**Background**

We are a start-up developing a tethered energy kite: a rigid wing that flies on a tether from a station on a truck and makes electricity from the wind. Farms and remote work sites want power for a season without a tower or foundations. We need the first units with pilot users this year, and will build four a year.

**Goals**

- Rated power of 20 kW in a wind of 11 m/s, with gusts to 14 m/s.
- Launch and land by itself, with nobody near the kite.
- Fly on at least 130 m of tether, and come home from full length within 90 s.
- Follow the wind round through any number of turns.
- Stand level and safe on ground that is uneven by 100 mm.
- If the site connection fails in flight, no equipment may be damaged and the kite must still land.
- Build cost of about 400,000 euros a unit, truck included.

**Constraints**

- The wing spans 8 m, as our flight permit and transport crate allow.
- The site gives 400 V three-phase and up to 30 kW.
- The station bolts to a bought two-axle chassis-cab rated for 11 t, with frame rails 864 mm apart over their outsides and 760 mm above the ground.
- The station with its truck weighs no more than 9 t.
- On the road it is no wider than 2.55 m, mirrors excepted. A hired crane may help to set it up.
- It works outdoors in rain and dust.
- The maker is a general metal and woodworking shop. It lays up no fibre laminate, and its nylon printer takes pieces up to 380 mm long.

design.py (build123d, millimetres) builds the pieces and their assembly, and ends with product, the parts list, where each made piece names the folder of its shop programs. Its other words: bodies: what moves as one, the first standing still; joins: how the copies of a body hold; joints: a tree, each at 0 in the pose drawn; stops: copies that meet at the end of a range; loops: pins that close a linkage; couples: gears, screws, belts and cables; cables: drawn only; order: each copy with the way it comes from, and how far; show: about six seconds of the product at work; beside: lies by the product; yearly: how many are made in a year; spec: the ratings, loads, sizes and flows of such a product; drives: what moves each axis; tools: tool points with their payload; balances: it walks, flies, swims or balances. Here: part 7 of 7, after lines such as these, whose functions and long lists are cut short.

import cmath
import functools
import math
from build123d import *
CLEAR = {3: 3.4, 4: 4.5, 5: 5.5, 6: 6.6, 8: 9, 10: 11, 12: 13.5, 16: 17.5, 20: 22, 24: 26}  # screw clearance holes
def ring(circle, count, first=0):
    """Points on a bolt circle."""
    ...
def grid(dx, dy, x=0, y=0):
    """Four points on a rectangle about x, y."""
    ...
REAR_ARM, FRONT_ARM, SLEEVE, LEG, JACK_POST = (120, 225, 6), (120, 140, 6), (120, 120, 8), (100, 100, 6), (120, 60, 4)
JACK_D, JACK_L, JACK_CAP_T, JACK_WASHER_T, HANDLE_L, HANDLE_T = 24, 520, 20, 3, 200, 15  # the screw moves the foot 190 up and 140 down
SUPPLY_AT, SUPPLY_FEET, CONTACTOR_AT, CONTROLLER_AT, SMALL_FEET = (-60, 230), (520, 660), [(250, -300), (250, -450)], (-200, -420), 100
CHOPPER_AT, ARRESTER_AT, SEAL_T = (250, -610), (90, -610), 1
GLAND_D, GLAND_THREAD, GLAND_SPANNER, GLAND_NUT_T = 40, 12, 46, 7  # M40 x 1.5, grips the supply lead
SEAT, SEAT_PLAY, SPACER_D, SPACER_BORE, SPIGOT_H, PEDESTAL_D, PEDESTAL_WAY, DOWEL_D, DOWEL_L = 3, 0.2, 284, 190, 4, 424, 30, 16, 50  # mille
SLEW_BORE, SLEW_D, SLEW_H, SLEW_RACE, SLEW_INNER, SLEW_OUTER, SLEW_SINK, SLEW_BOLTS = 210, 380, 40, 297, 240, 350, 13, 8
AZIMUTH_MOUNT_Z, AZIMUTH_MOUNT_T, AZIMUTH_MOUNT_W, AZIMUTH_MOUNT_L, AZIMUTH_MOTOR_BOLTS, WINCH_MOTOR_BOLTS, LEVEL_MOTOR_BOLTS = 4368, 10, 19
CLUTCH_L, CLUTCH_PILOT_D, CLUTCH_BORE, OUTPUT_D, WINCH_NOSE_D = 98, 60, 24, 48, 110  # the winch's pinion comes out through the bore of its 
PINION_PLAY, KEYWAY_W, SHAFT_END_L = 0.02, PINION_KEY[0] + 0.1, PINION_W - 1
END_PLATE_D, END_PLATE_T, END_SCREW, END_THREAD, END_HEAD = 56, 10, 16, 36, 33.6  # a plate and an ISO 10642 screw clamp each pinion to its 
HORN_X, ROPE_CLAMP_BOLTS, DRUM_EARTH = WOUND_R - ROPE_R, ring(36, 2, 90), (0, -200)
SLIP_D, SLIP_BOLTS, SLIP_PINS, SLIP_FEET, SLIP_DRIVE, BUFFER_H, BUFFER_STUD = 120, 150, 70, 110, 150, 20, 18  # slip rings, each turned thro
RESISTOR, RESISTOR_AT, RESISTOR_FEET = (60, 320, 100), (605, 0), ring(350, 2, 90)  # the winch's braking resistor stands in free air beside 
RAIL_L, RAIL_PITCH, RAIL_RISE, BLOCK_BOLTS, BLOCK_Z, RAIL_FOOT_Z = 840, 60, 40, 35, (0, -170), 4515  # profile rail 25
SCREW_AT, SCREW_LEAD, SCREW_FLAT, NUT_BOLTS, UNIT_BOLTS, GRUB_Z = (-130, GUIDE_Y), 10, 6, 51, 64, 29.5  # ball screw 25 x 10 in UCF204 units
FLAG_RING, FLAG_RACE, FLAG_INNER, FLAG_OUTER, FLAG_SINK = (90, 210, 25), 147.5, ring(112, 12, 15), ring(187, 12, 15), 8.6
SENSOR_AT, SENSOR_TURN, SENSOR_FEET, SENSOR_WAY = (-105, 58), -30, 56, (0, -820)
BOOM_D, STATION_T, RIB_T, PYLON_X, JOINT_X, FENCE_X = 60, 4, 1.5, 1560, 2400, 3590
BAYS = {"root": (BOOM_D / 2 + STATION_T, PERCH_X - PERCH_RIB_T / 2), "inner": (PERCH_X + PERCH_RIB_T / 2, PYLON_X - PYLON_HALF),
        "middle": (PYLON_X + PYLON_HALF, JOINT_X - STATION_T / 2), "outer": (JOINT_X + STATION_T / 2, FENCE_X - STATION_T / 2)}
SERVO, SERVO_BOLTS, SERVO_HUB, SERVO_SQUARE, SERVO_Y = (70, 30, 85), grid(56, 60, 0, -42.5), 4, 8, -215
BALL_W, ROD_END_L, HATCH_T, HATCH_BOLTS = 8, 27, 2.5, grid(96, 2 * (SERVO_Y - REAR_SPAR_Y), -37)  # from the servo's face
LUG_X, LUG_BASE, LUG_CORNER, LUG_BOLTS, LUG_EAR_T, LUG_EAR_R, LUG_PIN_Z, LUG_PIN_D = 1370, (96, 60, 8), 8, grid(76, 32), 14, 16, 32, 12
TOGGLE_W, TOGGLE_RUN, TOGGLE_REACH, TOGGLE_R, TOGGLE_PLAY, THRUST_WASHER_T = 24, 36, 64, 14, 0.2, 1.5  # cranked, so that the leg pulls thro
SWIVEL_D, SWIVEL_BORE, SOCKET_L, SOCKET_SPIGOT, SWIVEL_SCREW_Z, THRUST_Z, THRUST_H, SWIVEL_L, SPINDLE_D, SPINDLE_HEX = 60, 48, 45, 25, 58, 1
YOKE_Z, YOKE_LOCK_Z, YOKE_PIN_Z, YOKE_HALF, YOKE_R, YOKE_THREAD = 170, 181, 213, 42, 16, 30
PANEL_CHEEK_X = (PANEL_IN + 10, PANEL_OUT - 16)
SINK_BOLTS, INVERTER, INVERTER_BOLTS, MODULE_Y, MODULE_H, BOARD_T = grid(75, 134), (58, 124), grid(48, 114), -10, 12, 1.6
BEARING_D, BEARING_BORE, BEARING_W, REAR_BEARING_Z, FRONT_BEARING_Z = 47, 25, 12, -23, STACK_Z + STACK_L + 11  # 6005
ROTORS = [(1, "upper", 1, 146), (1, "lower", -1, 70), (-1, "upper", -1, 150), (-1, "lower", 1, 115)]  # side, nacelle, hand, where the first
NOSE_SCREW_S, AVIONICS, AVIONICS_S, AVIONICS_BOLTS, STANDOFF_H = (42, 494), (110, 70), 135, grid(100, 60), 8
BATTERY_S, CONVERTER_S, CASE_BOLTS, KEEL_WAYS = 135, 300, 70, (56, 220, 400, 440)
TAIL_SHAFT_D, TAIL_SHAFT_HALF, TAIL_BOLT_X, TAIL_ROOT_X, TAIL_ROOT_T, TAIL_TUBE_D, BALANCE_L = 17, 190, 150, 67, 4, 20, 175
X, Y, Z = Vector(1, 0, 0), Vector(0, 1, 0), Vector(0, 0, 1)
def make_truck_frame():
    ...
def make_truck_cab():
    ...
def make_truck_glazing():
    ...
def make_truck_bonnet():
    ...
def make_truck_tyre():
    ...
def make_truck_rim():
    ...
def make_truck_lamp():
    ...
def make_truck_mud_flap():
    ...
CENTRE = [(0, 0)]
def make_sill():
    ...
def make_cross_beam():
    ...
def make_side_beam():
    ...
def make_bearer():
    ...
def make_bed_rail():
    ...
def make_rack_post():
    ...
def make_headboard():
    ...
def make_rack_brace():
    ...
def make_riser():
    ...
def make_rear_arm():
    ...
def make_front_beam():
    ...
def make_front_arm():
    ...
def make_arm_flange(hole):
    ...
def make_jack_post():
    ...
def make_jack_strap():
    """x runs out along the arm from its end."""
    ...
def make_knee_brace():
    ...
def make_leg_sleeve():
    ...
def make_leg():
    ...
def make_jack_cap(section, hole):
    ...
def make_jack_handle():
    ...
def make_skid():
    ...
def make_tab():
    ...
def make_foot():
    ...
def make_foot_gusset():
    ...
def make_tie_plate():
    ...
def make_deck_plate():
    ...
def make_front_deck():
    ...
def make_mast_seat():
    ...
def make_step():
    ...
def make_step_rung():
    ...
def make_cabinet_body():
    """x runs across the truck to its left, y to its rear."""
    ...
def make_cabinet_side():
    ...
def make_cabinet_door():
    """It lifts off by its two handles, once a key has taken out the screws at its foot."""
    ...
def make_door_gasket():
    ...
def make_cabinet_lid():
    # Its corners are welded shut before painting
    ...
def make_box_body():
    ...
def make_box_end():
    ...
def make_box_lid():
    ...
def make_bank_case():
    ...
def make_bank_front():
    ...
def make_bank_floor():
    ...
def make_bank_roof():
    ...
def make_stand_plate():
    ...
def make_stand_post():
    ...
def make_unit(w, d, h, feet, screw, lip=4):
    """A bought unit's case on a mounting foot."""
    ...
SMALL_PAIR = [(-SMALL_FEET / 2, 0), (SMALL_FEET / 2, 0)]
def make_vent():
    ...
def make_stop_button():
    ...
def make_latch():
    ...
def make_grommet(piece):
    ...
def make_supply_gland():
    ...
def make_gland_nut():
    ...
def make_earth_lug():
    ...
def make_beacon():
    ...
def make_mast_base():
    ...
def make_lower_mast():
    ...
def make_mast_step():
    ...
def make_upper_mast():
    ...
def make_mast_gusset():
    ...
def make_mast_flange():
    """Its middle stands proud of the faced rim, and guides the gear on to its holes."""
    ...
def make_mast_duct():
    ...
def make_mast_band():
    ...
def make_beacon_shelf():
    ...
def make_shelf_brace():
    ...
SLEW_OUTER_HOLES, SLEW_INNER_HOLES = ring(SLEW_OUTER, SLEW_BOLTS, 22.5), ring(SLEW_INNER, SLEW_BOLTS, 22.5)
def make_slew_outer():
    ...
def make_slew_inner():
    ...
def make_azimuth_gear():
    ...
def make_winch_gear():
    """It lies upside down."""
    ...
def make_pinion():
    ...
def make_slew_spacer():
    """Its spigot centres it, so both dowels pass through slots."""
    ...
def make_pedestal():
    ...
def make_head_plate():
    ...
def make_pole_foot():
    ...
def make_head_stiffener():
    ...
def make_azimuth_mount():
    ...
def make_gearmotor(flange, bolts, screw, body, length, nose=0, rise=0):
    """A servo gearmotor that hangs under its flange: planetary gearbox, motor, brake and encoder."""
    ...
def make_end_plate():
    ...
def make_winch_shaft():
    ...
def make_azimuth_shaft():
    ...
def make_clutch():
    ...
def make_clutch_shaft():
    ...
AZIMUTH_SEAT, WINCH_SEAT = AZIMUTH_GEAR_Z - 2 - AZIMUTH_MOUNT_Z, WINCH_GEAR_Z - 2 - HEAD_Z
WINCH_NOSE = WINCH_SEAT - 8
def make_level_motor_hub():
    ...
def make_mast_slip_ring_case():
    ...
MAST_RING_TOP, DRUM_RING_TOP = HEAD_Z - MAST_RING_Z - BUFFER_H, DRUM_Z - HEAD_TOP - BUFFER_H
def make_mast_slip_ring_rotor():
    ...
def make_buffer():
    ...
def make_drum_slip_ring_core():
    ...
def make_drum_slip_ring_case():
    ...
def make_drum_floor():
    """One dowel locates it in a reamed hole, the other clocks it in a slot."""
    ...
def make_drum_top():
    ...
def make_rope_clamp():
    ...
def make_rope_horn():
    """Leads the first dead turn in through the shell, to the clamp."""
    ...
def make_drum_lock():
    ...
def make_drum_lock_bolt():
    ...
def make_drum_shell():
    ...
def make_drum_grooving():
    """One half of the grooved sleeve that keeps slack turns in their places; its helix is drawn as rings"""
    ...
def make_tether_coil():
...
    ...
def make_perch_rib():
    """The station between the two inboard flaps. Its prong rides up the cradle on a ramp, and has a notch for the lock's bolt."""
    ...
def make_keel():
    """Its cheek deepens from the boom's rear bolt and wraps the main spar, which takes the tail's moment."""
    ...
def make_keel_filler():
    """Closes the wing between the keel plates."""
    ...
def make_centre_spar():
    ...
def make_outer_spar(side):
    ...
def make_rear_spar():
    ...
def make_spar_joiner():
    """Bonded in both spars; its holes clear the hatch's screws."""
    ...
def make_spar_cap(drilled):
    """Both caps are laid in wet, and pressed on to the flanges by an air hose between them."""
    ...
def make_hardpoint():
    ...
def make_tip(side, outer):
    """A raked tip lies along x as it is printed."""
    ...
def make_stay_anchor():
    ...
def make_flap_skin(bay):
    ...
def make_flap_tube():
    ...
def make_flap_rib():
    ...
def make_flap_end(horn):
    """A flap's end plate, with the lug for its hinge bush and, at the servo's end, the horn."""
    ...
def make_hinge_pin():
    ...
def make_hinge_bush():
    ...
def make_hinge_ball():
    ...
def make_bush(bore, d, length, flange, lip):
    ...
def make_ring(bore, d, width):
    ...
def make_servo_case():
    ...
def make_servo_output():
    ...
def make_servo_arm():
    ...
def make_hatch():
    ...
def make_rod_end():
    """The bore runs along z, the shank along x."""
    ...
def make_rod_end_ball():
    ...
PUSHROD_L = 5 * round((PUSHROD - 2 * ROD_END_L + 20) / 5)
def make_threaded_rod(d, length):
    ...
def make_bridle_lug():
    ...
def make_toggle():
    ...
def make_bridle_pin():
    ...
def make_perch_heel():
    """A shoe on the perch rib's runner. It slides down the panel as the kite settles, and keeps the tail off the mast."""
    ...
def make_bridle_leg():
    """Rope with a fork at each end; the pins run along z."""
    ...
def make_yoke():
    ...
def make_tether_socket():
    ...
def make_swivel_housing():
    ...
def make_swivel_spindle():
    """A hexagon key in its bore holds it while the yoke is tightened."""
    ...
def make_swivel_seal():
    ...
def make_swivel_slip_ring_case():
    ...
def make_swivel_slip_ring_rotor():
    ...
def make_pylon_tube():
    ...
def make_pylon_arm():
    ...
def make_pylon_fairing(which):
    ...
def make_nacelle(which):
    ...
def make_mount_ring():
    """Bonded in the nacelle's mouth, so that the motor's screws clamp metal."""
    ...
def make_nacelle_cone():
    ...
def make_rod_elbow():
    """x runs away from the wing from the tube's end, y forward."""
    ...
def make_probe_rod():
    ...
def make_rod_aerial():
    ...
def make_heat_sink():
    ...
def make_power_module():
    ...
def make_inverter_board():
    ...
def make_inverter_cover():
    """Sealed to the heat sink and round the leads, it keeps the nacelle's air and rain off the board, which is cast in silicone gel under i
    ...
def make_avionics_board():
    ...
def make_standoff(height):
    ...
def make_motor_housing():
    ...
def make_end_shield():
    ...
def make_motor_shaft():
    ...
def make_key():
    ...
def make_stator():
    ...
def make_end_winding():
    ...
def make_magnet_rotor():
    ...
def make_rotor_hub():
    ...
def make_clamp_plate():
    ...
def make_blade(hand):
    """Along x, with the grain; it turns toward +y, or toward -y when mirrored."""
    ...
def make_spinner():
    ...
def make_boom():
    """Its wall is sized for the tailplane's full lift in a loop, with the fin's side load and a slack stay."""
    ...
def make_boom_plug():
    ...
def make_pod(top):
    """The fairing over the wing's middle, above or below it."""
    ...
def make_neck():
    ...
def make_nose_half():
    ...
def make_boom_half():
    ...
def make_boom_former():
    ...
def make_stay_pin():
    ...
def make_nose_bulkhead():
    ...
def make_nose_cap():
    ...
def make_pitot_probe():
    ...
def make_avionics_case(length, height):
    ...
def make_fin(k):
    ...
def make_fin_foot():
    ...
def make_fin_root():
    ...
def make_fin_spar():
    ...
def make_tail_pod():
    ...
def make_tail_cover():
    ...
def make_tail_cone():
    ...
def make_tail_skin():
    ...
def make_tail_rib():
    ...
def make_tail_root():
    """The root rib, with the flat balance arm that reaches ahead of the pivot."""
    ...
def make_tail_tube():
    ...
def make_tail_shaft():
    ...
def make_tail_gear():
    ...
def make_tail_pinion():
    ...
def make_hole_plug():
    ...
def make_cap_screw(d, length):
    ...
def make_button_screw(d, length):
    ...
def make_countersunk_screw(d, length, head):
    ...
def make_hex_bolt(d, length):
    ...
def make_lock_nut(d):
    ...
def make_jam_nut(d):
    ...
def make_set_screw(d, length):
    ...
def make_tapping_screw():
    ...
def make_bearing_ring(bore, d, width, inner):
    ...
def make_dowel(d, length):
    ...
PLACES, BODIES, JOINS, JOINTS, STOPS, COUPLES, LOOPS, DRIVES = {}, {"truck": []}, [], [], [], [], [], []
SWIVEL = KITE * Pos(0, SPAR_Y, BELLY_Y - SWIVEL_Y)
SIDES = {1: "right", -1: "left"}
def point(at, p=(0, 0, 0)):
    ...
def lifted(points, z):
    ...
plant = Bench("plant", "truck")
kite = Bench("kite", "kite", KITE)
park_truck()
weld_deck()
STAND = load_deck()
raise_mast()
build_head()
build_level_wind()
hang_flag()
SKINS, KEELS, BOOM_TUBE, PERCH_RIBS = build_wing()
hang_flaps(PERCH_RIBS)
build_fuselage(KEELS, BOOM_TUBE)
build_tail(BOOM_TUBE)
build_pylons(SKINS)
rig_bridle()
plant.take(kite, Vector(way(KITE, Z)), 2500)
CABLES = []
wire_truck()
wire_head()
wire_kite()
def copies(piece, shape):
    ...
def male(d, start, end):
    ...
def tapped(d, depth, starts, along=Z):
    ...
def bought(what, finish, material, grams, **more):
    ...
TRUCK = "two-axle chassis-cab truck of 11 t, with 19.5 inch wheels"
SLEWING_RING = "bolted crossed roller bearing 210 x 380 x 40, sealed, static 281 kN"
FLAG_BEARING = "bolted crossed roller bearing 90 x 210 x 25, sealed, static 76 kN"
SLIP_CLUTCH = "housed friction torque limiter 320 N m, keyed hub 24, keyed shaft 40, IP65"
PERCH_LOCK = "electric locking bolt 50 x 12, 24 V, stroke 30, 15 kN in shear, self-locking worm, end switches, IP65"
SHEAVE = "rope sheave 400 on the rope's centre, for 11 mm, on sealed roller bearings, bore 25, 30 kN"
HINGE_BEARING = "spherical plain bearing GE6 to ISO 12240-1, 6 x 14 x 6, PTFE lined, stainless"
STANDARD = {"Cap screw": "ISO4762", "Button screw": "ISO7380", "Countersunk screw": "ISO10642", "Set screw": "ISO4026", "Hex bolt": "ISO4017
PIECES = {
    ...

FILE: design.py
    "Truck glazing": bought(TRUCK, "clear", "glass", 40000),
    "Truck bonnet": bought(TRUCK, "white paint", "glass-fibre polyester", 90000),
    "Truck rim": bought(TRUCK, "white paint", "steel", 30000),
    "Truck tyre": bought(TRUCK, "black rubber", "tyre casing", 34000),
    "Truck lamp": bought(TRUCK, "#8a1030 plastic", "PC", 400),
    "Truck mud flap": bought(TRUCK, "grey plastic", "HDPE", 2500),
    "Jack screw": {"bought": f"ROD M{JACK_D}x{JACK_L}"},
    "Jack washer": bought("thrust washer 25 x 44 x 3, greased", "bronze", "bronze", 27),
    "Supply inlet": bought("wall inlet 400 V 63 A with a lockable main switch, IP67", "yellow plastic", "PA6", 1500),
    "Latch": bought("T-handle screw M8 x 20, stainless", "dark grey paint", "stainless steel", 180, threads=[male(8, (0, 0, 0), (0, 0, -20))]),
    "Sealing washer": bought("sealing washer M8, 8.7 x 14 x 1, with a nitrile lip", "zinc steel", "zinc steel", 1),
    "Filter vent": bought("filter fan 24 V 20 W with grille, 230 x 190", "grey plastic", "ABS", 1400),
    "Stop button": bought("emergency stop button with guard collar, two channels, 22 mm, IP67", "yellow plastic", "PC", 220),
    "Bus supply": bought("two-way DC supply 400 V AC to 1100 V DC, 40 kW, 55 kW for 10 s, with precharge, fuses, insulation monitor and 24 V 20 A output", "grey paint", "steel", 95000),
    "Contactor": bought("DC contactor 1500 V 100 A, coil 24 V", "black plastic", "PBT-GF30", 900),
    "Brake chopper": bought("brake chopper 1200 V 30 kW, fed by its bus, with a 500 uF link, a fan output and a fail-safe discharge input", "grey paint", "aluminium", 4200),
    "Surge arrester": bought("surge arrester 1500 V DC, 20 kA, both poles to earth", "grey plastic", "PA6", 600),
    "Ground controller": bought("safety PLC 24 V with CAN and radio link", "grey plastic", "PC", 1600),
    "Door switch": bought("inductive safety switch 24 V, two channels, range 15 mm", "yellow plastic", "PBT-GF30", 250),
    "Earth bar": bought("earth bar with six screw terminals for 16 mm2", "brass", "brass", 260),
    "Supply gland": bought("sealed cable gland M40 x 1.5 for a lead of 22 mm", "grey plastic", "PA6", 55, threads=[male(GLAND_D, (0, 0, 0), (0, 0, -GLAND_THREAD))]),
    "Gland nut": bought("gland lock nut M40 x 1.5", "grey plastic", "PA6", 8, threads=tapped(GLAND_D, GLAND_NUT_T, CENTRE)),
    "Earth lug": bought("bare crimp lug M6 for an earth wire of 10 mm2", "tin", "copper", 3),
    "Feed grommet": bought("cable grommet, hole 80, bore 70, wall 3", "black rubber", "rubber EPDM", 18, flexible=True),
    "Mast grommet": bought("cable grommet, hole 28, bore 22, wall 10", "black rubber", "rubber EPDM", 6, flexible=True),
    "Bank grommet": bought("cable grommet, hole 30, bore 20, wall 2", "black rubber", "rubber EPDM", 4, flexible=True),
    "Drive box grommet": bought("cable grommet, hole 20, bore 14, wall 2", "black rubber", "rubber EPDM", 2, flexible=True),
    "Wing grommet": bought("cable grommet, hole 14, bore 8, thin sheet", "black rubber", "rubber EPDM", 1, flexible=True),
    "Dump resistor": bought("load resistor 40 ohm 30 kW with fan and thermal cut-out", "stainless steel", "stainless steel", 38000),
    "Beacon": bought("amber LED beacon 24 V 8 W", "#e07a20 plastic", "PC", 600, threads=tapped(6, 14, ring(70, 2))),
    "Slewing ring outer": bought(SLEWING_RING, "steel", "bearing steel", 11500),
    "Slewing ring inner": bought(SLEWING_RING, "steel", "bearing steel", 10500, threads=tapped(12, SLEW_H, SLEW_INNER_HOLES)),
    "Mast slip ring": bought("capsule slip ring, 2 x 50 A 1500 V, 4 x 50 A and earth, 8 signal ways", "aluminium", "aluminium", 3500),
    "Mast slip ring rotor": bought("capsule slip ring, 2 x 50 A 1500 V, 4 x 50 A and earth, 8 signal ways", "steel", "steel", 1500, threads=tapped(6, 22, lifted(ring(SLIP_PINS, 2, 90), MAST_RING_TOP), -Z)),
    "Drum slip ring core": bought("through-bore slip ring, 2 x 50 A 1500 V and earth, 4 signal ways, with clamp screws", "steel", "steel", 1600),
    "Drum slip ring": bought("through-bore slip ring, 2 x 50 A 1500 V and earth, 4 signal ways, with clamp screws", "aluminium", "aluminium", 1800, threads=tapped(6, 22, lifted(ring(SLIP_DRIVE, 2), DRUM_RING_TOP), -Z)),
    "Rubber buffer": bought("rubber buffer mount 20 x 20 M6, stud 18 mm and tapped hole", "black rubber", "steel plates, bonded", 20, threads=[male(6, (0, 0, 0), (0, 0, -BUFFER_STUD))] + tapped(6, 7, [(0, 0, BUFFER_H)], -Z)),
    "Azimuth gearmotor": bought("servo gearmotor 400 W, planetary gearbox 160:1, 170 N m, 400 N m peak, spring brake 24 V, absolute encoder, IP65", "black paint", "steel", 9000),
    "Azimuth gearmotor shaft": bought("servo gearmotor 400 W, planetary gearbox 160:1, 170 N m, 400 N m peak, spring brake 24 V, absolute encoder, IP65", "steel", "steel", 700),
    "Slip clutch": bought(SLIP_CLUTCH, "black paint", "aluminium", 1900),
    "Slip clutch shaft": bought(SLIP_CLUTCH, "steel", "steel", 2900, threads=tapped(END_SCREW, END_THREAD, [(0, 0, AZIMUTH_SEAT + SHAFT_END_L)], -Z)),
    "Winch gearmotor": bought("servo gearmotor 7.5 kW, planetary gearbox 8:1, 185 N m, 460 N m peak, gearbox and 24 V spring brake for 1200 N m at the shaft, multi-turn encoder, IP65", "black paint", "steel", 62000),
    "Winch gearmotor shaft": bought("servo gearmotor 7.5 kW, planetary gearbox 8:1, 185 N m, 460 N m peak, gearbox and 24 V spring brake for 1200 N m at the shaft, multi-turn encoder, IP65", "steel", "steel", 1100,
                                    threads=tapped(END_SCREW, END_THREAD, [(0, 0, WINCH_SEAT + SHAFT_END_L)], -Z)),
    "Level wind gearmotor": bought("servo gearmotor 200 W, planetary gearbox 10:1, 5.5 N m, hollow shaft 17 with flat, spring brake 24 V, multi-turn encoder, IP65", "black paint", "steel", 6000),
    "Level wind gearmotor hub": bought("servo gearmotor 200 W, planetary gearbox 10:1, 5.5 N m, hollow shaft 17 with flat, spring brake 24 V, multi-turn encoder, IP65", "steel", "steel", 350),
    "Servo drive": bought("servo drive 400 V 18 A, 45 A peak, with brake output, braking chopper and safe torque off", "grey plastic", "aluminium", 2800),
    "Braking resistor": bought("braking resistor 47 ohm 1 kW, 6 kW for 60 s, aluminium housed, with thermal switch, IP65", "black anodised aluminium", "aluminium", 4400),
    "Tether coil": bought("conducting tether rope 11 mm, 160 m with its dead turns: aramid core, two copper conductors of 2.5 mm2 in a steep helix, earthed screen, grooved jacket, 45 kN", "dark grey plastic", "aramid rope", 17800),
    "Drum dowel": {"bought": f"ISO2338 {DOWEL_D}x{DOWEL_L}"},
    "Drum grooving": bought("half of a split grooved sleeve for a drum of 934 and rope of 11 mm, cast nylon", "black plastic", "PA6", 11500),
    "Rope clamp": bought("clamp for rope of 11 mm, 3 kN, with its own pinch screws", "aluminium", "aluminium", 230, threads=tapped(8, 16, ROPE_CLAMP_BOLTS, -Z)),
    "Drum lock": bought("electric locking bolt 30 mm, 24 V, stroke 28, 40 kN in shear, self-locking worm, end switches, IP65", "black paint", "steel", 5200),
    "Drum lock bolt": bought("electric locking bolt 30 mm, 24 V, stroke 28, 40 kN in shear, self-locking worm, end switches, IP65", "bright steel", "steel", 1100),
    "Perch lock": bought(PERCH_LOCK, "black paint", "steel", 2200),
    "Perch lock bolt": bought(PERCH_LOCK, "bright steel", "steel", 600),
    "Thrust washer": bought("thrust washer ISO 6525, 12 x 24 x 1.5, PTFE on bronze", "bronze", "bronze", 4),
    "Satellite aerial": bought("satellite aerial with pole clamp", "grey plastic", "ASA", 450),
    "Wind sensor": bought("ultrasonic wind sensor 24 V with pole clamp", "dark grey plastic", "ASA", 900),
    "Guide rail": bought("profile rail 25, 840 long, with two standard carriages of 26.5 kN", "ground steel", "bearing steel", 2700),
    "Guide block": bought("profile rail 25, 840 long, with two standard carriages of 26.5 kN", "ground steel", "bearing steel", 510, threads=tapped(6, 8, [(x, -RAIL_RISE, z) for x, z in grid(BLOCK_BOLTS, BLOCK_BOLTS)], Y)),
    "Ball screw": bought("ball screw and nut 25 x 10, thread 865 long, 29 kN", "bright steel", "bearing steel", 3525),
    "Ball nut": bought("ball screw and nut 25 x 10, thread 865 long, 29 kN", "grey steel", "bearing steel", 570),
    "Flange unit": bought("flanged bearing unit UCF204, shaft 20, with grub screws", "dark green paint", "cast iron", 450),
    "Flange unit insert": bought("flanged bearing unit UCF204, shaft 20, with grub screws", "steel", "bearing steel", 160, threads=tapped(6, 5, [(15, 0, GRUB_Z)], -X)),
    "Flag ring outer": bought(FLAG_BEARING, "steel", "bearing steel", 2900),
    "Flag ring inner": bought(FLAG_BEARING, "steel", "bearing steel", 2000, threads=tapped(8, FLAG_RING[2], FLAG_INNER)),
    "Sheave": bought(SHEAVE, "silver anodised aluminium", "aluminium", 6600),
    "Sheave sleeve": bought(SHEAVE, "steel", "bearing steel", 480),
    "Load pin": bought("two-axis load pin 25 mm, 30 kN, 24 V, CAN, IP67", "stainless steel", "stainless steel", 480, threads=[male(20, (0, 0, -AXLE_HALF), (0, 0, -AXLE_HALF - 28))]),
    "Angle sensor": bought("two-axis tilt sensor with gyros, 24 V, CAN, IP67", "black plastic", "aluminium", 60),
    "Motor bearing outer": {"bought": "BEARING 6005"},
    "Motor bearing inner": {"bought": "BEARING 6005"},
    "Tail bearing outer": {"bought": "BEARING 6803"},
    "Tail bearing inner": {"bought": "BEARING 6803"},
    "Hinge bush": bought(HINGE_BEARING, "stainless steel", "stainless steel", 3),
    "Hinge ball": bought(HINGE_BEARING, "chrome", "stainless steel", 1.5),
    "Servo": bought("sealed servo actuator 24 V, steel spur gears 300:1, 8 N m, 16 N m peak, 150 deg/s, output position sensor, CAN", "black anodised aluminium", "aluminium", 340, threads=tapped(4, SERVO[1], [(x, -SERVO[1] / 2, z) for x, z in SERVO_BOLTS], Y)),
    "Servo output": bought("sealed servo actuator 24 V, steel spur gears 300:1, 8 N m, 16 N m peak, 150 deg/s, output position sensor, CAN", "steel", "steel", 15, threads=tapped(5, 14, [(0, 0, SERVO_HUB + 5.5)], -Z)),
    "Rod end": bought("rod end SI5 to ISO 12240-4, tapped M5", "zinc steel", "zinc steel", 12, threads=tapped(5, 12, [(ROD_END_L, 0, 0)], -X)),
    "Rod end ball": bought("rod end SI5 to ISO 12240-4, tapped M5", "chrome", "bearing steel", 4),
    "Pushrod": {"bought": f"ROD M5x{PUSHROD_L}"},
    "Stator": bought("frameless permanent magnet motor-generator 124 x 48, bore 96, 1100 V, 16 N m at 4600 rpm in an air stream, Hall sensors and thermistor", "steel", "laminated silicon steel", 1520),
    "End winding": bought("frameless permanent magnet motor-generator 124 x 48, bore 96, 1100 V, 16 N m at 4600 rpm in an air stream, Hall sensors and thermistor", "copper", "copper, potted", 90),
    "Magnet rotor": bought("frameless permanent magnet motor-generator 124 x 48, bore 96, 1100 V, 16 N m at 4600 rpm in an air stream, Hall sensors and thermistor", "nickel", "steel with neodymium magnets", 950),
    "Preload spring": bought("wave spring washer for a 47 mm bearing, 250 N", "spring steel", "spring steel", 3),
    "Hub key": bought("parallel key DIN 6885 A 6 x 6 x 16", "bright steel", "steel", 4),
    "Power module": bought("silicon carbide three-phase bridge 1700 V 25 A, with isolated gate drivers, dead time, fault output and current sensing", "black plastic", "PBT-GF30", 30),
    "Standoff 12": bought("hexagon standoff M3 x 12, male and female", "aluminium", "aluminium", 0.8, threads=[male(3, (0, 0, 0), (0, 0, -4))] + tapped(3, 6, [(0, 0, MODULE_H)], -Z)),
    "Standoff 8": bought("hexagon standoff M3 x 8, male and female", "aluminium", "aluminium", 0.8, threads=[male(3, (0, 0, 0), (0, 0, -4))] + tapped(3, 6, [(0, 0, STANDOFF_H)], -Z)),
    "Rod aerial": bought("whip aerial for 868 MHz and satellite positioning", "dark grey plastic", "ASA", 45),
    "Pitot probe": bought("pitot-static probe 8 mm", "grey plastic", "aluminium", 20),
    "Backup battery": bought("lithium battery 22.2 V 3 Ah with charger, protection and thermistor", "blue plastic", "PC", 600, threads=[t for side in SIDES for t in tapped(4, 10, [(side * BOOM_D / 2, 0, ds) for ds in (-CASE_BOLTS / 2, CASE_BOLTS / 2)], -side * X)]),
    "Bus converter": bought("isolated converter 1100 V to 24 V 25 A, fused, with four bus outlets fused at 16 A", "aluminium", "aluminium", 520, threads=[t for side in SIDES for t in tapped(4, 10, [(side * BOOM_D / 2, 0, ds) for ds in (-CASE_BOLTS / 2, CASE_BOLTS / 2)], -side * X)]),
    "Gear pin": {"bought": "ISO2338 5x28"},
    "Hole plug": bought("snap-in hole plug 16 with wide head, for thin sheet", "white plastic", "LDPE", 2, flexible=True),
    "Swivel bush": bought("flanged sintered bush 17 x 20 x 15", "bronze", "sintered bronze", 16),
    "Swivel seal": bought("cable boot for a hole of 14 and a lead of 7 mm", "black rubber", "rubber EPDM", 2, flexible=True),
    "Thrust bearing housing washer": bought("axial ball bearing 17 x 35 x 12 with shroud, static 30 kN", "steel", "bearing steel", 25),
    "Thrust bearing shaft washer": bought("axial ball bearing 17 x 35 x 12 with shroud, static 30 kN", "steel", "bearing steel", 25),
    "Swivel slip ring": bought("capsule slip ring 48 mm, 2 x 50 A 1500 V and earth, IP67", "black plastic", "PBT-GF30", 90),
    "Swivel slip ring rotor": bought("capsule slip ring 48 mm, 2 x 50 A 1500 V and earth, IP67", "brass", "brass", 25),
    "Bridle leg": bought("aramid rope 10 mm with swaged forks, 50 kN", "dark grey plastic", "aramid", 290),
    **{piece: {"bought": f"{STANDARD[kind]} {size}"} for piece in PLACES for kind, _, size in [piece.rpartition(" ")] if kind in STANDARD},
}

if __name__ == "__main__":
    assembly = Compound(children=[
        *copies("Cross beam", make_cross_beam()),  # Cross beam
        *copies("Sill", make_sill()),  # Sill
        *copies("Bearer", make_bearer()),  # Bearer
        *copies("Riser", make_riser()),  # Riser
        *copies("Front beam", make_front_beam()),  # Front beam
        *copies("Front arm", make_front_arm()),  # Front arm
        *copies("Side beam", make_side_beam()),  # Side beam
        *copies("Rear arm", make_rear_arm()),  # Rear arm
        *copies("Arm pad", make_arm_flange(20)),  # Arm pad
        *copies("Arm flange", make_arm_flange(CLEAR[20])),  # Arm flange
        *copies("Leg sleeve", make_leg_sleeve()),  # Leg sleeve
        *copies("Sleeve cap", make_jack_cap(SLEEVE, CLEAR[JACK_D])),  # Sleeve cap
        *copies("Jack strap", make_jack_strap()),  # Jack strap
        *copies("Jack post", make_jack_post()),  # Jack post
        *copies("Knee brace", make_knee_brace()),  # Knee brace
        *copies("Tie plate", make_tie_plate()),  # Tie plate
        *copies("Bed rail", make_bed_rail()),  # Bed rail
        *copies("Rack post", make_rack_post()),  # Rack post
        *copies("Rack brace", make_rack_brace()),  # Rack brace
        *copies("Mast seat", make_mast_seat()),  # Mast seat
        *copies("Skid", make_skid()),  # Skid
        *copies("Tab", make_tab()),  # Tab
        *copies("Foot", make_foot()),  # Foot
        *copies("Leg", make_leg()),  # Leg
        *copies("Leg cap", make_jack_cap(LEG, JACK_D)),  # Leg cap
        *copies("Jack handle", make_jack_handle()),  # Jack handle
        *copies("Foot gusset", make_foot_gusset()),  # Foot gusset
        *copies("Stand post", make_stand_post()),  # Stand post
        *copies("Mast base", make_mast_base()),  # Mast base
        *copies("Lower mast", make_lower_mast()),  # Lower mast
        *copies("Mast gusset", make_mast_gusset()),  # Mast gusset
        *copies("Mast step", make_mast_step()),  # Mast step
        *copies("Upper mast", make_upper_mast()),  # Upper mast
        *copies("Mast flange", make_mast_flange()),  # Mast flange
        *copies("Head plate", make_head_plate()),  # Head plate
        *copies("Guide post", make_guide_post()),  # Guide post
        *copies("Guide cap", make_guide_cap()),  # Guide cap
        *copies("Head stiffener", make_head_stiffener()),  # Head stiffener
        *copies("Wind pole", make_wind_pole()),  # Wind pole
        *copies("Pole foot", make_pole_foot()),  # Pole foot
        *copies("Perch wall", make_perch_wall()),  # Perch wall
        *copies("Perch arm", make_perch_arm()),  # Perch arm
        *copies("Perch strut", make_perch_strut()),  # Perch strut
        *copies("Perch tube", make_perch_tube()),  # Perch tube
        *copies("Inner cheek", make_panel_cheek(PANEL_CHEEK_X[0])),  # Inner cheek
        *copies("Outer cheek", make_panel_cheek(PANEL_CHEEK_X[1])),  # Outer cheek
        *copies("Panel rib", make_panel_rib()),  # Panel rib
        *copies("Perch shelf", make_perch_shelf()),  # Perch shelf
        *copies("Carriage cheek", make_carriage_cheek()),  # Carriage cheek
        *copies("Carriage back", make_carriage_back()),  # Carriage back
        *copies("Carriage sole", make_carriage_sole()),  # Carriage sole
        *copies("Carriage web", make_carriage_web()),  # Carriage web
        *copies("Carriage rib", make_carriage_rib()),  # Carriage rib
        *copies("Carriage front", make_carriage_front()),  # Carriage front
        *copies("Flag base", make_flag_base()),  # Flag base
        *copies("Flag cheek", make_flag_cheek()),  # Flag cheek
        *copies("Fairlead arm", make_fairlead_arm()),  # Fairlead arm
        *copies("Fairlead bridge", make_fairlead_bridge()),  # Fairlead bridge
        *copies("Drum floor", make_drum_floor()),  # Drum floor
        *copies("Drum top", make_drum_top()),  # Drum top
        *copies("Rope horn", make_rope_horn()),  # Rope horn
        *copies("Slew spacer", make_slew_spacer()),  # Slew spacer
        *copies("Pedestal", make_pedestal()),  # Pedestal
        *copies("Headboard", make_headboard()),  # Headboard
        *copies("Front deck", make_front_deck()),  # Front deck
        *copies("Deck plate", make_deck_plate()),  # Deck plate
        *copies("Beacon shelf", make_beacon_shelf()),  # Beacon shelf
        *copies("Shelf brace", make_shelf_brace()),  # Shelf brace
        *copies("Cabinet body", make_cabinet_body()),  # Cabinet body
        *copies("Cabinet side", make_cabinet_side()),  # Cabinet side
        *copies("Cabinet door", make_cabinet_door()),  # Cabinet door
        *copies("Cabinet lid", make_cabinet_lid()),  # Cabinet lid
        *copies("Door gasket", make_door_gasket()),  # Door gasket
        *copies("Drum shell", make_drum_shell()),  # Drum shell
        *copies("Step", make_step()),  # Step
        *copies("Step rung", make_step_rung()),  # Step rung
        *copies("Drive box", make_drive_box()),  # Drive box
        *copies("Drive box end", make_drive_box_end()),  # Drive box end
        *copies("Azimuth mount", make_azimuth_mount()),  # Azimuth mount
        *copies("Box body", make_box_body()),  # Box body
        *copies("Box end", make_box_end()),  # Box end
        *copies("Box tab", make_tab()),  # Box tab
        *copies("Box lid", make_box_lid()),  # Box lid
        *copies("Bank floor", make_bank_floor()),  # Bank floor
        *copies("Bank case", make_bank_case()),  # Bank case
        *copies("Bank front", make_bank_front()),  # Bank front
        *copies("Bank roof", make_bank_roof()),  # Bank roof
        *copies("Stand plate", make_stand_plate()),  # Stand plate
        *copies("Mast band", make_mast_band()),  # Mast band
        *copies("Mast duct", make_mast_duct()),  # Mast duct
        *copies("Perch panel", make_panel()),  # Perch panel
        *copies("Perch cradle", make_perch_cradle()),  # Perch cradle
        *copies("Azimuth gear", make_azimuth_gear()),  # Azimuth gear
        *copies("Winch gear", make_winch_gear()),  # Winch gear
        *copies("Pinion", make_pinion()),  # Pinion
        *copies("End plate", make_end_plate()),  # End plate
        *copies("Tail pinion", make_tail_pinion()),  # Tail pinion
        *copies("Aerial post", make_aerial_post()),  # Aerial post
        *copies("Fairlead", make_fairlead()),  # Fairlead
        *copies("Keeper", make_keeper()),  # Keeper
        *copies("Centre spar", make_centre_spar()),  # Centre spar
        *copies("Outer spar right", make_outer_spar(1)),  # Outer spar right
        *copies("Outer spar left", make_outer_spar(-1)),  # Outer spar left
        *copies("Hardpoint", make_hardpoint()),  # Hardpoint
        *copies("Boom", make_boom()),  # Boom
        *copies("Tail shaft", make_tail_shaft()),  # Tail shaft
        *copies("Tail gear", make_tail_gear()),  # Tail gear
        *copies("Keel", make_keel()),  # Keel
        *copies("Perch rib", make_perch_rib()),  # Perch rib
        *copies("Spar cap", make_spar_cap(True)),  # Spar cap
        *copies("Top spar cap", make_spar_cap(False)),  # Top spar cap
        *copies("Outer flap tube", make_flap_tube()),  # Outer flap tube
        *copies("Bridle lug", make_bridle_lug()),  # Bridle lug
        *copies("Bridle toggle", make_toggle()),  # Bridle toggle
        *copies("Yoke", make_yoke()),  # Yoke
        *copies("Swivel housing", make_swivel_housing()),  # Swivel housing
        *copies("Tether socket", make_tether_socket()),  # Tether socket
        *copies("Rotor hub", make_rotor_hub()),  # Rotor hub
        *copies("Clamp plate", make_clamp_plate()),  # Clamp plate
        *copies("Servo arm", make_servo_arm()),  # Servo arm
        *copies("Rear spar", make_rear_spar()),  # Rear spar

        *copies("Wing rib", make_wing_rib()),  # Wing rib
        *copies("Flap rib", make_flap_rib()),  # Flap rib
        *copies("Boom plug", make_boom_plug()),  # Boom plug
        *copies("Fin spar", make_fin_spar()),  # Fin spar
        *copies("Tail tube", make_tail_tube()),  # Tail tube
        *copies("Pylon tube", make_pylon_tube()),  # Pylon tube
        *copies("Pylon arm", make_pylon_arm()),  # Pylon arm
        *copies("Motor housing", make_motor_housing()),  # Motor housing
        *copies("End shield", make_end_shield()),  # End shield
        *copies("Mount ring", make_mount_ring()),  # Mount ring
        *copies("Stay pin", make_stay_pin()),  # Stay pin
        *copies("Stay anchor", make_stay_anchor()),  # Stay anchor
        *copies("Pylon root", make_pylon_root()),  # Pylon root
        *copies("Fence", make_fence()),  # Fence
        *copies("Flap horn", make_flap_end(True)),  # Flap horn
        *copies("Flap lug", make_flap_end(False)),  # Flap lug
        *copies("Hatch", make_hatch()),  # Hatch
        *copies("Tail rib", make_tail_rib()),  # Tail rib
        *copies("Heat sink", make_heat_sink()),  # Heat sink
        *copies("Copper motor housing", make_motor_housing()),  # Copper motor housing
        *copies("Spar joiner", make_spar_joiner()),  # Spar joiner
        *copies("Inner core", make_wing_core("inner")),  # Inner core
        *copies("Middle core", make_wing_core("middle")),  # Middle core
        *copies("Outer core", make_wing_core("outer")),  # Outer core
        *copies("Root skin right", make_wing_skin("root", 1)),  # Root skin right
        *copies("Root skin left", make_wing_skin("root", -1)),  # Root skin left
        *copies("Inner skin right", make_wing_skin("inner", 1)),  # Inner skin right
        *copies("Inner skin left", make_wing_skin("inner", -1)),  # Inner skin left
        *copies("Inner flap", make_flap_skin("inner")),  # Inner flap
        *copies("Middle skin right", make_wing_skin("middle", 1)),  # Middle skin right
        *copies("Middle skin left", make_wing_skin("middle", -1)),  # Middle skin left
        *copies("Middle flap", make_flap_skin("middle")),  # Middle flap
        *copies("Outer skin right", make_wing_skin("outer", 1)),  # Outer skin right
        *copies("Outer flap right", make_flap_skin("outer")),  # Outer flap right
        *copies("Tip root right", make_tip(1, False)),  # Tip root right
        *copies("Tip end right", make_tip(1, True)),  # Tip end right
        *copies("Outer skin left", make_wing_skin("outer", -1)),  # Outer skin left
        *copies("Outer flap left", make_flap_skin("outer")),  # Outer flap left
        *copies("Tip root left", make_tip(-1, False)),  # Tip root left
        *copies("Tip end left", make_tip(-1, True)),  # Tip end left
        *copies("Tail skin", make_tail_skin()),  # Tail skin
        *copies("Tail root", make_tail_root()),  # Tail root
        *copies("Hinge pin", make_hinge_pin()),  # Hinge pin
        *copies("Bridle pin", make_bridle_pin()),  # Bridle pin
        *copies("Swivel spindle", make_swivel_spindle()),  # Swivel spindle
        *copies("Motor shaft", make_motor_shaft()),  # Motor shaft
        *copies("Keel filler", make_keel_filler()),  # Keel filler
        *copies("Pylon filler", make_pylon_filler()),  # Pylon filler
        *copies("Inverter cover", make_inverter_cover()),  # Inverter cover
        *copies("Upper pylon", make_pylon_fairing("upper")),  # Upper pylon
        *copies("Lower pylon", make_pylon_fairing("lower")),  # Lower pylon
        *copies("Upper nacelle", make_nacelle("upper")),  # Upper nacelle
        *copies("Lower nacelle", make_nacelle("lower")),  # Lower nacelle
        *copies("Nacelle cone", make_nacelle_cone()),  # Nacelle cone
        *copies("Rod elbow", make_rod_elbow()),  # Rod elbow
        *copies("Right-hand blade", make_blade(1)),  # Right-hand blade
        *copies("Left-hand blade", make_blade(-1)),  # Left-hand blade
        *copies("Spinner", make_spinner()),  # Spinner
        *copies("Fin foot", make_fin_foot()),  # Fin foot
        *copies("Fin top", make_fin(3)),  # Fin top
        *copies("Tail pod", make_tail_pod()),  # Tail pod
        *copies("Tail cone", make_tail_cone()),  # Tail cone
        *copies("Perch heel", make_perch_heel()),  # Perch heel
        *copies("Fin blade", make_fin(1)),  # Fin blade
        *copies("Fin root", make_fin_root()),  # Fin root
        *copies("Tail cover", make_tail_cover()),  # Tail cover
        *copies("Nose cap", make_nose_cap()),  # Nose cap
        *copies("Pod top", make_pod(True)),  # Pod top
        *copies("Pod belly", make_pod(False)),  # Pod belly
        *copies("Neck", make_neck()),  # Neck
        *copies("Nose bulkhead", make_nose_bulkhead()),  # Nose bulkhead
        *copies("Boom former", make_boom_former()),  # Boom former
        *copies("Nose half", make_nose_half()),  # Nose half
        *copies("Boom half", make_boom_half()),  # Boom half
        *copies("Probe rod", make_probe_rod()),  # Probe rod
        *copies("Inverter board", make_inverter_board()),  # Inverter board
        *copies("Flight computer", make_avionics_board()),  # Flight computer
        *copies("Servo supply board", make_avionics_board()),  # Servo supply board
        *copies("Truck frame", make_truck_frame()),  # Truck frame
        *copies("Truck cab", make_truck_cab()),  # Truck cab
        *copies("Truck glazing", make_truck_glazing()),  # Truck glazing
        *copies("Truck bonnet", make_truck_bonnet()),  # Truck bonnet
        *copies("Truck rim", make_truck_rim()),  # Truck rim
        *copies("Truck tyre", make_truck_tyre()),  # Truck tyre
        *copies("Truck lamp", make_truck_lamp()),  # Truck lamp
        *copies("Truck mud flap", make_truck_mud_flap()),  # Truck mud flap
        *copies("Jack screw", make_threaded_rod(JACK_D, JACK_L)),  # Jack screw
        *copies("Jack washer", make_ring(JACK_D + 1, 44, JACK_WASHER_T)),  # Jack washer
        *copies("Supply inlet", make_unit(160, 130, 90, [(-SMALL_FEET, 0), (SMALL_FEET, 0)], 6)),  # Supply inlet
        *copies("Latch", make_latch()),  # Latch
        *copies("Sealing washer", make_ring(8.7, 14, SEAL_T)),  # Sealing washer
        *copies("Filter vent", make_vent()),  # Filter vent
        *copies("Stop button", make_stop_button()),  # Stop button
        *copies("Bus supply", make_unit(480, 700, 400, grid(*SUPPLY_FEET), 6)),  # Bus supply
        *copies("Contactor", make_unit(70, 80, 110, SMALL_PAIR, 6)),  # Contactor
        *copies("Brake chopper", make_unit(76, 140, 180, SMALL_PAIR, 6)),  # Brake chopper
        *copies("Surge arrester", make_unit(76, 90, 100, SMALL_PAIR, 6)),  # Surge arrester
        *copies("Ground controller", make_unit(76, 260, 130, SMALL_PAIR, 6)),  # Ground controller
        *copies("Door switch", make_unit(76, 30, 120, SMALL_PAIR, 6)),  # Door switch
        *copies("Earth bar", make_unit(76, 24, 24, SMALL_PAIR, 6)),  # Earth bar
        *copies("Supply gland", make_supply_gland()),  # Supply gland
        *copies("Gland nut", make_gland_nut()),  # Gland nut
        *copies("Earth lug", make_earth_lug()),  # Earth lug
        *copies("Feed grommet", make_grommet("Feed grommet")),  # Feed grommet
        *copies("Mast grommet", make_grommet("Mast grommet")),  # Mast grommet
        *copies("Bank grommet", make_grommet("Bank grommet")),  # Bank grommet
        *copies("Drive box grommet", make_grommet("Drive box grommet")),  # Drive box grommet
        *copies("Wing grommet", make_grommet("Wing grommet")),  # Wing grommet
        *copies("Dump resistor", make_unit(200, 360, 820, [(0, -200), (0, 200)], 6)),  # Dump resistor
        *copies("Beacon", make_beacon()),  # Beacon
        *copies("Slewing ring outer", make_slew_outer()),  # Slewing ring outer
        *copies("Slewing ring inner", make_slew_inner()),  # Slewing ring inner
        *copies("Mast slip ring", make_mast_slip_ring_case()),  # Mast slip ring
        *copies("Mast slip ring rotor", make_mast_slip_ring_rotor()),  # Mast slip ring rotor
        *copies("Drum slip ring core", make_drum_slip_ring_core()),  # Drum slip ring core
        *copies("Drum slip ring", make_drum_slip_ring_case()),  # Drum slip ring
        *copies("Rubber buffer", make_buffer()),  # Rubber buffer
        *copies("Azimuth gearmotor", make_gearmotor(AZIMUTH_MOUNT_L, AZIMUTH_MOTOR_BOLTS, 8, 96, 300)),  # Azimuth gearmotor
        *copies("Azimuth gearmotor shaft", make_azimuth_shaft()),  # Azimuth gearmotor shaft
        *copies("Slip clutch", make_clutch()),  # Slip clutch
        *copies("Slip clutch shaft", make_clutch_shaft()),  # Slip clutch shaft
        *copies("Winch gearmotor", make_gearmotor(180, WINCH_MOTOR_BOLTS, 12, 170, 520, WINCH_NOSE_D, WINCH_NOSE)),  # Winch gearmotor
        *copies("Winch gearmotor shaft", make_winch_shaft()),  # Winch gearmotor shaft
        *copies("Level wind gearmotor", make_gearmotor(104, LEVEL_MOTOR_BOLTS, 6, 100, 360)),  # Level wind gearmotor
        *copies("Level wind gearmotor hub", make_level_motor_hub()),  # Level wind gearmotor hub
        *copies("Servo drive", make_unit(176, 70, 200, ring(200, 2), 6)),  # Servo drive
        *copies("Braking resistor", make_unit(*RESISTOR, RESISTOR_FEET, 6)),  # Braking resistor
        *copies("Tether coil", make_tether_coil()),  # Tether coil
        *copies("Drum dowel", make_dowel(DOWEL_D, DOWEL_L)),  # Drum dowel
        *copies("Drum grooving", make_drum_grooving()),  # Drum grooving
        *copies("Rope clamp", make_rope_clamp()),  # Rope clamp
        *copies("Drum lock", make_drum_lock()),  # Drum lock
        *copies("Drum lock bolt", make_drum_lock_bolt()),  # Drum lock bolt
        *copies("Perch lock", make_perch_lock()),  # Perch lock
        *copies("Perch lock bolt", make_perch_lock_bolt()),  # Perch lock bolt
        *copies("Thrust washer", make_ring(LUG_PIN_D + 0.2, TOGGLE_W, THRUST_WASHER_T)),  # Thrust washer
        *copies("Satellite aerial", make_aerial()),  # Satellite aerial
        *copies("Wind sensor", make_wind_sensor()),  # Wind sensor
        *copies("Guide rail", make_rail()),  # Guide rail
        *copies("Guide block", make_rail_block()),  # Guide block
        *copies("Ball screw", make_ball_screw()),  # Ball screw
        *copies("Ball nut", make_ball_nut()),  # Ball nut
        *copies("Flange unit", make_flange_unit()),  # Flange unit
        *copies("Flange unit insert", make_flange_insert()),  # Flange unit insert
        *copies("Flag ring outer", make_flag_ring(True)),  # Flag ring outer
        *copies("Flag ring inner", make_flag_ring(False)),  # Flag ring inner
        *copies("Sheave", make_sheave()),  # Sheave
        *copies("Sheave sleeve", make_sheave_sleeve()),  # Sheave sleeve
        *copies("Load pin", make_load_pin()),  # Load pin
        *copies("Angle sensor", make_unit(36, 30, 20, ring(SENSOR_FEET, 2), 4)),  # Angle sensor
        *copies("Motor bearing outer", make_bearing_ring(BEARING_BORE, BEARING_D, BEARING_W, False)),  # Motor bearing outer
        *copies("Motor bearing inner", make_bearing_ring(BEARING_BORE, BEARING_D, BEARING_W, True)),  # Motor bearing inner
        *copies("Tail bearing outer", make_bearing_ring(TAIL_SHAFT_D, 26, 5, False)),  # Tail bearing outer
        *copies("Tail bearing inner", make_bearing_ring(TAIL_SHAFT_D, 26, 5, True)),  # Tail bearing inner
        *copies("Hinge bush", make_hinge_bush()),  # Hinge bush
        *copies("Hinge ball", make_hinge_ball()),  # Hinge ball
        *copies("Servo", make_servo_case()),  # Servo
        *copies("Servo output", make_servo_output()),  # Servo output
        *copies("Rod end", make_rod_end()),  # Rod end
        *copies("Rod end ball", make_rod_end_ball()),  # Rod end ball
        *copies("Pushrod", make_threaded_rod(5, PUSHROD_L)),  # Pushrod
        *copies("Stator", make_stator()),  # Stator
        *copies("End winding", make_end_winding()),  # End winding
        *copies("Magnet rotor", make_magnet_rotor()),  # Magnet rotor
        *copies("Preload spring", make_ring(41.5, 46.5, 1)),  # Preload spring
        *copies("Hub key", make_key()),  # Hub key
        *copies("Power module", make_power_module()),  # Power module
        *copies("Standoff 12", make_standoff(MODULE_H)),  # Standoff 12
        *copies("Standoff 8", make_standoff(STANDOFF_H)),  # Standoff 8
        *copies("Rod aerial", make_rod_aerial()),  # Rod aerial
        *copies("Pitot probe", make_pitot_probe()),  # Pitot probe
        *copies("Backup battery", make_avionics_case(120, 56)),  # Backup battery
        *copies("Bus converter", make_avionics_case(120, 40)),  # Bus converter
        *copies("Gear pin", make_dowel(5, 28)),  # Gear pin
        *copies("Hole plug", make_hole_plug()),  # Hole plug
        *copies("Swivel bush", make_bush(SPINDLE_D + 0.04, 20.04, SWIVEL_L - THRUST_Z - THRUST_H - 1, 28, 2)),  # Swivel bush
        *copies("Swivel seal", make_swivel_seal()),  # Swivel seal
        *copies("Thrust bearing housing washer", make_ring(19, 35, THRUST_H / 2)),  # Thrust bearing housing washer
        *copies("Thrust bearing shaft washer", make_ring(SPINDLE_D, 35, THRUST_H / 2)),  # Thrust bearing shaft washer
        *copies("Swivel slip ring", make_swivel_slip_ring_case()),  # Swivel slip ring
        *copies("Swivel slip ring rotor", make_swivel_slip_ring_rotor()),  # Swivel slip ring rotor
        *copies("Bridle leg", make_bridle_leg()),  # Bridle leg
        *copies("Button screw M4x8", make_button_screw(4, 8)),  # Button screw M4x8
        *copies("Button screw M4x12", make_button_screw(4, 12)),  # Button screw M4x12
        *copies("Button screw M5x12", make_button_screw(5, 12)),  # Button screw M5x12
        *copies("Button screw M5x16", make_button_screw(5, 16)),  # Button screw M5x16
        *copies("Button screw M8x16", make_button_screw(8, 16)),  # Button screw M8x16
        *copies("Button screw M8x20", make_button_screw(8, 20)),  # Button screw M8x20
        *copies("Countersunk screw M16x40", make_countersunk_screw(END_SCREW, 40, END_HEAD)),  # Countersunk screw M16x40
        *copies("Cap screw M3x6", make_cap_screw(3, 6)),  # Cap screw M3x6
        *copies("Cap screw M4x8", make_cap_screw(4, 8)),  # Cap screw M4x8
        *copies("Cap screw M4x12", make_cap_screw(4, 12)),  # Cap screw M4x12
        *copies("Cap screw M4x16", make_cap_screw(4, 16)),  # Cap screw M4x16
        *copies("Cap screw M4x20", make_cap_screw(4, 20)),  # Cap screw M4x20
        *copies("Cap screw M4x30", make_cap_screw(4, 30)),  # Cap screw M4x30
        *copies("Cap screw M5x14", make_cap_screw(5, 14)),  # Cap screw M5x14
        *copies("Cap screw M5x16", make_cap_screw(5, 16)),  # Cap screw M5x16
        *copies("Cap screw M6x8", make_cap_screw(6, 8)),  # Cap screw M6x8
        *copies("Cap screw M6x10", make_cap_screw(6, 10)),  # Cap screw M6x10
        *copies("Cap screw M6x12", make_cap_screw(6, 12)),  # Cap screw M6x12
        *copies("Cap screw M6x16", make_cap_screw(6, 16)),  # Cap screw M6x16
        *copies("Cap screw M6x20", make_cap_screw(6, 20)),  # Cap screw M6x20
        *copies("Cap screw M6x22", make_cap_screw(6, 22)),  # Cap screw M6x22
        *copies("Cap screw M6x25", make_cap_screw(6, 25)),  # Cap screw M6x25
        *copies("Cap screw M6x30", make_cap_screw(6, 30)),  # Cap screw M6x30
        *copies("Cap screw M8x16", make_cap_screw(8, 16)),  # Cap screw M8x16
        *copies("Cap screw M8x20", make_cap_screw(8, 20)),  # Cap screw M8x20
        *copies("Cap screw M8x25", make_cap_screw(8, 25)),  # Cap screw M8x25
        *copies("Cap screw M8x30", make_cap_screw(8, 30)),  # Cap screw M8x30
        *copies("Cap screw M8x35", make_cap_screw(8, 35)),  # Cap screw M8x35
        *copies("Cap screw M8x120", make_cap_screw(8, 120)),  # Cap screw M8x120
        *copies("Cap screw M10x25", make_cap_screw(10, 25)),  # Cap screw M10x25
        *copies("Cap screw M10x30", make_cap_screw(10, 30)),  # Cap screw M10x30
        *copies("Cap screw M10x50", make_cap_screw(10, 50)),  # Cap screw M10x50
        *copies("Cap screw M10x55", make_cap_screw(10, 55)),  # Cap screw M10x55
        *copies("Cap screw M10x70", make_cap_screw(10, 70)),  # Cap screw M10x70
        *copies("Cap screw M12x35", make_cap_screw(12, 35)),  # Cap screw M12x35
        *copies("Cap screw M12x60", make_cap_screw(12, 60)),  # Cap screw M12x60
        *copies("Cap screw M12x65", make_cap_screw(12, 65)),  # Cap screw M12x65
        *copies("Cap screw M12x90", make_cap_screw(12, 90)),  # Cap screw M12x90
        *copies("Hex bolt M8x80", make_hex_bolt(8, 80)),  # Hex bolt M8x80
        *copies("Hex bolt M16x45", make_hex_bolt(16, 45)),  # Hex bolt M16x45
        *copies("Hex bolt M16x170", make_hex_bolt(16, 170)),  # Hex bolt M16x170
        *copies("Hex bolt M20x45", make_hex_bolt(20, 45)),  # Hex bolt M20x45
        *copies("Jam nut M5", make_jam_nut(5)),  # Jam nut M5
        *copies("Jam nut M24", make_jam_nut(24)),  # Jam nut M24
        *copies("Lock nut M4", make_lock_nut(4)),  # Lock nut M4
        *copies("Lock nut M6", make_lock_nut(6)),  # Lock nut M6
        *copies("Lock nut M8", make_lock_nut(8)),  # Lock nut M8
        *copies("Lock nut M10", make_lock_nut(10)),  # Lock nut M10
        *copies("Lock nut M16", make_lock_nut(16)),  # Lock nut M16
        *copies("Lock nut M20", make_lock_nut(20)),  # Lock nut M20
        *copies("Set screw M5x8", make_set_screw(5, 8)),  # Set screw M5x8
        *copies("Set screw M6x6", make_set_screw(6, 6)),  # Set screw M6x6
        *copies("Tapping screw 2.9x9.5", make_tapping_screw()),  # Tapping screw 2.9x9.5
    ])

ROTOR_JOINTS = [f"{SIDES[side]} {which} rotor" for side, which, _, _ in ROTORS]
FLAP_JOINTS = {f"{hand} {bay} flap": side for side, hand in SIDES.items() for bay in BAYS}


def spinning(turns):
    return {joint: 360 * turns for joint in ROTOR_JOINTS}


product = {
    "name": "Energy kite with its perch on a truck",
    "yearly": 4,
    "pieces": PIECES,
    "bodies": BODIES,
    "joins": JOINS,
    "joints": JOINTS,
    "stops": STOPS,
    "loops": LOOPS,
    "couples": COUPLES,
    "drives": DRIVES,
    "cables": CABLES,
    "order": plant.steps,
    "tools": [{"on": "Yoke-1", "at": point(SWIVEL, (0, 0, YOKE_PIN_Z)), "payload_kg": 0}],  # the kite carries nothing but its tether
    "balances": True,  # the kite flies; the truck stands on its wheels and legs
    "beside": STAND,  # the yellow stand is not fixed to the truck
    "show": [
        {"move": {**spinning(2), "tailplane": 70}, "seconds": 1},
        {"move": {**spinning(5), "winch": 540, "level wind": 18}, "seconds": 1.5},
        {"move": {**spinning(9), "tailplane": 0, "swivel": 360, "azimuth": -20, "flag": 40, "tether angle": 12, "bridle pivot": 10, **{flap: 20 * side for flap, side in FLAP_JOINTS.items()}}, "seconds": 2.5},
        {"move": {**spinning(11), "tailplane": 70, "azimuth": 0, "flag": 0, "tether angle": 0, "bridle pivot": 0, **dict.fromkeys(FLAP_JOINTS, 0)}, "seconds": 1},
        {"move": {**spinning(13), "winch": 0, "level wind": 0, "tailplane": 0}, "seconds": 1.5},
    ],
    "spec": {"grams": 7300000, "volts": 400, "watts": 30000},
}
